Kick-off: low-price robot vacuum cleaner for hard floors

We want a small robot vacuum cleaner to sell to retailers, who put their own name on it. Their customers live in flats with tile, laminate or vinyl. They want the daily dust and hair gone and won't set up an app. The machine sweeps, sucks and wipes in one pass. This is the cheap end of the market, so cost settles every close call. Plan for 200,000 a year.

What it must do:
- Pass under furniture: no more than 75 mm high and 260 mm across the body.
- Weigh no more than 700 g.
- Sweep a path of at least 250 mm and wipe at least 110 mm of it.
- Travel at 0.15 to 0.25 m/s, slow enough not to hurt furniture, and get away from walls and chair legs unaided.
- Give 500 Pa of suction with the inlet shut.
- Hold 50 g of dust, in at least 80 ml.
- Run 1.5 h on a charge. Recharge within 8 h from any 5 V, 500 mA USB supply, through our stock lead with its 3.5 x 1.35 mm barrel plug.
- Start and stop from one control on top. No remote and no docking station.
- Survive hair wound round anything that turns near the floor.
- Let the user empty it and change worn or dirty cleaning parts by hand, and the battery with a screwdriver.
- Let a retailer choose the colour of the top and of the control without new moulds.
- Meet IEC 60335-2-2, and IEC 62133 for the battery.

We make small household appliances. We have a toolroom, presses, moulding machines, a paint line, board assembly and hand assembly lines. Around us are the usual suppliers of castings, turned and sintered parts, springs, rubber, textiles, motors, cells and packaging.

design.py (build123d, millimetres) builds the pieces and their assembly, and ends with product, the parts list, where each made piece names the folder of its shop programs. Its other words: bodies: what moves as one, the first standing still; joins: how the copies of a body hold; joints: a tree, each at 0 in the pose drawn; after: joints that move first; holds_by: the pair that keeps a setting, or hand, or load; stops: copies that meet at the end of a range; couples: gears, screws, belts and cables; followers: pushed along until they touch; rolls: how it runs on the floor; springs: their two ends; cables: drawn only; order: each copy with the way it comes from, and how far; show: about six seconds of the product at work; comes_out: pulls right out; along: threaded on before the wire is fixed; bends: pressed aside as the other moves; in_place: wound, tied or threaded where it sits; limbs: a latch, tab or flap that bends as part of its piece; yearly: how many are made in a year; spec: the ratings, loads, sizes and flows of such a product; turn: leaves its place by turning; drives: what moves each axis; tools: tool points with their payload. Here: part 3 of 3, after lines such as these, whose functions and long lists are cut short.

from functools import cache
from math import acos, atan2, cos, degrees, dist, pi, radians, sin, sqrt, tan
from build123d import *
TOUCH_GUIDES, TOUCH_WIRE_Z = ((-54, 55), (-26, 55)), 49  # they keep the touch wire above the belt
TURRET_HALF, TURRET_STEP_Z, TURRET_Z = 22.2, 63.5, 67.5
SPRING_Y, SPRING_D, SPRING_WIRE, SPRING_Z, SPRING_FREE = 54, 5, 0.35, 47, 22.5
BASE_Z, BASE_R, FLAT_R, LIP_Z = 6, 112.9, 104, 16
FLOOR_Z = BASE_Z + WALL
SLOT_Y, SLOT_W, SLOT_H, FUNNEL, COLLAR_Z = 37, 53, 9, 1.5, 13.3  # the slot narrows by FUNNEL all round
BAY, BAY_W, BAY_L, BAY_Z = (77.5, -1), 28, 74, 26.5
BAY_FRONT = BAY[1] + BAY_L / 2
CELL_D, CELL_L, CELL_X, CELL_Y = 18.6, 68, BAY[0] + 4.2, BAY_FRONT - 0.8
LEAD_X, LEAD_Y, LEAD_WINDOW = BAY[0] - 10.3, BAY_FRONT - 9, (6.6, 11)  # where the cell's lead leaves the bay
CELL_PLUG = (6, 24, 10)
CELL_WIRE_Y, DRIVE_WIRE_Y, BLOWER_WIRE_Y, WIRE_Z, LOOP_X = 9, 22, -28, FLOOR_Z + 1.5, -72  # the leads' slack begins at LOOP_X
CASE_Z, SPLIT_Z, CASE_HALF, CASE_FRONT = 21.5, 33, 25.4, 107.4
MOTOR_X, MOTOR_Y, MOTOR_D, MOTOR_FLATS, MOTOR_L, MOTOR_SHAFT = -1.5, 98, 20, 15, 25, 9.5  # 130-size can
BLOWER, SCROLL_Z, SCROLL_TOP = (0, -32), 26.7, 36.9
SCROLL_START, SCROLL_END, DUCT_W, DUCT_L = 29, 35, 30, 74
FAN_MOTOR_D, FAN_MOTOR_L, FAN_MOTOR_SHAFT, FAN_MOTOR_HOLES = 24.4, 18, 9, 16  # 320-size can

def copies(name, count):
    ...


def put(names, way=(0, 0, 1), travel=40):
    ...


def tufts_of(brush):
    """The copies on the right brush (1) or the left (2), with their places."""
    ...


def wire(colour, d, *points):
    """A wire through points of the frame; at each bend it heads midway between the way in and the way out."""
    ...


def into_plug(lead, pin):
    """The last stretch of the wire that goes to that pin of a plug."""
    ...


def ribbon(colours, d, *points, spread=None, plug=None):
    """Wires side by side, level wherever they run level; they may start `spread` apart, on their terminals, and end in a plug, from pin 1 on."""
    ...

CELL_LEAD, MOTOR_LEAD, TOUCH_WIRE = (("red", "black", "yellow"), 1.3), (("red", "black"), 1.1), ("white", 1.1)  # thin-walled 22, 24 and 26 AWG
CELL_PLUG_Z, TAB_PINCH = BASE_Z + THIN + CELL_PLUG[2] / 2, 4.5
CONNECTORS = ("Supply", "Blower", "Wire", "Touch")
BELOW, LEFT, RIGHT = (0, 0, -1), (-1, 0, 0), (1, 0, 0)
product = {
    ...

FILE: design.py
    # Supply: one cell, 3.7 V (3.1 to 4.2), 1.2 A running, under 2 A in the ramped start and 4.1 A with both motors stalled; its own board cuts that off, like a short, at 4 A.
    # Cell and thermistor: 5 A plug in the bay, then three 22 AWG wires to the socket BT1 (10 A) and fuse F1. Logic: 2.5 V, 10 mA from regulator U3.
    # Charger input: 5 V, 0.3 A at J1, behind fuse F4 and clamp D4; U1 charges only from 0 to 45 C. The plug opens J1's break contact, which holds the motors off.
    # Drive motor (0.4 A, 1.5 A stalled): 24 AWG pair from J3 (2 A), resettable fuse F2 (holds 0.5 A, trips by 1 A).
    # Blower motor (0.8 A, 2.6 A stalled): 24 AWG pair from J4 (3 A), resettable fuse F3 (holds 1.1 A, trips by 2.2 A).
    # MOSFET Q1 (5.7 A) switches both motors for touch controller U2: one wire from J5 to the spring under the button.
    # Pins: BT1 has plus (red) on 1, minus (black) on 2 and the thermistor (yellow) on 3; J3 and J4 have plus (red) on 1; J5 has its wire on 1.
    # Each red motor wire goes to the tag that turns the right brush, or the impeller, anticlockwise from above.
    # A second touch, a stall, a low cell, a lifted lid or the charging plug stops the drives until the next tap. There are no brakes or encoders.
    # Behind its last clip each lead has a loop of 160 mm or more, so that it is plugged in while the shell lies upside down to the left of the base.
    "cables": [
        *ribbon(*CELL_LEAD, (CELL_X - CELL_D / 2 + 0.3, CELL_Y - CELL_L + 3, 16.8), (LEAD_X, BAY[1] - 26, 15), (LEAD_X, BAY[1] - 18, CELL_PLUG_Z), (LEAD_X, BAY[1] - CELL_PLUG[1] / 2, CELL_PLUG_Z)),
        *ribbon(*CELL_LEAD, (LEAD_X, BAY[1] + CELL_PLUG[1] / 2, CELL_PLUG_Z), (LEAD_X, LEAD_Y - 8, CELL_PLUG_Z + 1), (LEAD_X, LEAD_Y, 21), (LEAD_X, LEAD_Y, 29), (LEAD_X, LEAD_Y - 9, 34), (66, 2, 33), (58, -10, 30), (53, -11, 19),
                (54, 0, 11), (48, CELL_WIRE_Y, WIRE_Z), (40, CELL_WIRE_Y, WIRE_Z), (-40, CELL_WIRE_Y, WIRE_Z), (LOOP_X, CELL_WIRE_Y, WIRE_Z), (-80, CELL_WIRE_Y - 1, WIRE_Z), (-89, -2, 10), (-93, -18, 10), (-92, -42, 10),
                (-85, -62, 13), (-74, -77, 16), (-64, -81, 17), (-61, -75, 17), (-71, -69, 17), (-79, -60, 16), (-79, -49, 16), plug="cell"),
        *ribbon(*MOTOR_LEAD, (MOTOR_X + MOTOR_L + 4.3, MOTOR_Y, SPLIT_Z), (34, MOTOR_Y, 31), (36, MOTOR_Y - 1, 22), (31, 97, 13), (20, 99, WIRE_Z), (0, 99, WIRE_Z), (-12, 99, WIRE_Z), (-32, 93, WIRE_Z), (-42, 80, WIRE_Z),
                (-46, 64, WIRE_Z), (-46, 50, WIRE_Z), (-53, 30, WIRE_Z), (-64, DRIVE_WIRE_Y, WIRE_Z), (-79, DRIVE_WIRE_Y, WIRE_Z), (-89, 16, 14), (-91, 0, 18), (-99, -20, 18), (-99, -40, 19), (-93, -57, 21),
                (-87, -54, 22), (-87, -34, 20), (-79, -22, 20), (-69, -20, 23), spread=6, plug="drive"),
        *ribbon(*MOTOR_LEAD, (-FAN_MOTOR_D / 2 - 2.3, BLOWER[1], SCROLL_Z - FAN_MOTOR_L + 1.5), (-24, BLOWER[1], WIRE_Z), (-46, BLOWER_WIRE_Y, WIRE_Z), (-64, BLOWER_WIRE_Y, WIRE_Z), (-78, BLOWER_WIRE_Y, WIRE_Z),
                (-85, -20, 11), (-82, -4, 14), (-82, 12, 20), (-80, 28, 22), (-71, 31, 23), (-66, 20, 22), (-64, 0, 18), (-60, -18, 16), (-60, -32, 16), (-65, -35, 22), spread=6, plug="blower"),
        wire(*TOUCH_WIRE, *into_plug("touch", 1)[::-1], (-83, -3, 29), (-86, 8, 34), (-85, 26, 44), (-77, 44, TOUCH_WIRE_Z), (-62, 54, TOUCH_WIRE_Z), *[(x, y, TOUCH_WIRE_Z) for x, y in TOUCH_GUIDES],
             (-17, 55, 47), (-11, 55, 42), (-6, 55, 40.5), (-1.9, SPRING_Y, 44), (-1.9, SPRING_Y, SPRING_Z)),
    ],
    "order": [
        *[{"group": f"wheel {k}", "steps": [put(f"Wheel-{k}"), put(f"Tyre-{k}", way, 10)]} for k, way in ((1, RIGHT), (2, LEFT))],
        {"group": "axle", "steps": [put("Axle-1"), put("Axle pinion-1", RIGHT, 15), put("@wheel 1", RIGHT, 10), put("@wheel 2", LEFT, 10)]},
        {"group": "drive motor", "steps": [put(["Drive motor-1", "Drive rotor-1"]), put("Motor pinion-1", LEFT, 8)]},
        {"group": "third gear", "steps": [put("Pulley shaft-1"), put("Third gear-1", BELOW, 15)]},
        {"group": "main gear", "steps": [put("Main shaft-1"), put("Main gear-1", travel=12)]},
        {"group": "gearbox", "steps": [  # the carrier goes in before the cover, and holds the main shaft upright for it
            put("Gear case-1"), put(copies("Gear pin", 2)), put("Second gear-1"), put("@third gear"), put("First gear-1"), put("Carrier-1", BELOW), put("@main gear"), put("Crown wheel-1", BELOW),
            put("@drive motor"), put("Gear cover-1"), put(copies("Cover screw", 3)), put("@axle", BELOW), put("Carrier cover-1", BELOW),
            put(copies("Carrier screw", 2), BELOW), put("Drive pulley-1"), put("Idler pulley-1"), put("Idler pin-1")]},
        {"group": "blower", "steps": [
            put("Scroll floor-1"), put(["Blower motor-1", "Blower rotor-1"], BELOW), put(copies("Motor screw", 2)), put("Impeller-1")]},
        *[{"group": f"roller {k}", "steps": [put(f"Roller-{k}"), put(f"Roller pin-{k}", RIGHT, 20)]} for k in (1, 2)],
        *[{"group": f"brush {k}", "steps": [put(f"Brush hub-{k}"), *[put(name, Plane(place).x_dir, 10) for name, place in tufts_of(k).items()]]} for k in (1, 2)],
        {"group": "board", "steps": [put("Board-1"), put(["Charge socket-1", *[f"{name} socket-1" for name in CONNECTORS]], BELOW, 10)]},
        {"group": "top", "steps": [put("Upper shell-1"), put("Touch spring-1"), put("@board", BELOW), put(copies("Board screw", 4), BELOW), put([f"{name} plug-1" for name in CONNECTORS], BELOW)]},
        {"group": "filter", "steps": [put("Filter grid-1"), put("Filter-1")]},
        {"group": "bin", "steps": [put("Bin-1"), put("Throat seal-1", BELOW), put("@filter"), put("Bin cover-1")]},
        {"group": "button", "steps": [put("Turret-1"), put("Touch foil-1", BELOW), put("Touch plate-1")]},
        {"group": "lid", "steps": [put("Lid-1"), put("@button")]},
        put("Base-1"), put("@roller 1", BELOW), put("@roller 2", BELOW), put("Scraper-1", BELOW),
        put(copies("Brush pulley", 2)), put("@gearbox"), put(copies("Gearbox screw", 4)),
        {"put": ["Belt-1"], "in_place": "wound"}, {"put": ["Belt-2"], "in_place": "wound"},  # closed belts, stretched over the pulleys
        put("@blower"), put("Scroll cover-1"), put(copies("Blower screw", 4)), put("Inlet seal-1"),
        put("@top", travel=60), put(copies("Shell screw", 6), BELOW),
        put("Cell-1", BELOW), put("Cell plug-1", BELOW),
        {"put": ["Battery door-1"], "turn": {"at": [BAY[0], BAY_FRONT + 2.2, FLOOR_Z], "axis": [1, 0, 0], "angle": 12}, "from": [0, -cos(radians(12)), -sin(radians(12))], "travel": 40},
        put("Door screw-1", BELOW), put("@bin", travel=50), put("@lid"),
        put(copies("Hook patch", 2), BELOW), put("Mop cloth-1", BELOW), put("@brush 1", BELOW), put("@brush 2", BELOW),
    ],
    "show": [
        {"move": {"drive axle": 1440, "impeller": 5400}, "seconds": 3, "steady": True},
        {"move": {"swivel": 360, "impeller": 8100}, "seconds": 1.5, "steady": True},
        {"move": {"drive axle": 2160, "impeller": 10800}, "seconds": 1.5, "steady": True},
    ],
    "spec": {
        "size": [None, None, TURRET_Z], "grams": 600, "volts": 3.7, "watts": 4.4, "run_hours": 1.5,
        # Suction: 31 m/s at the blade tips gives about 580 Pa shut off, and 2 l/s through the filter: 7 m/s under the slot's lip and up the throat.
        "flows": [{"of": "air", "bar": 0.0058, "in": [0, SLOT_Y, BASE_Z + 1], "out": [BLOWER[0] - 10, BLOWER[1] - DUCT_L + 2, SCROLL_TOP - 4], "bore": 3}],
    },
}
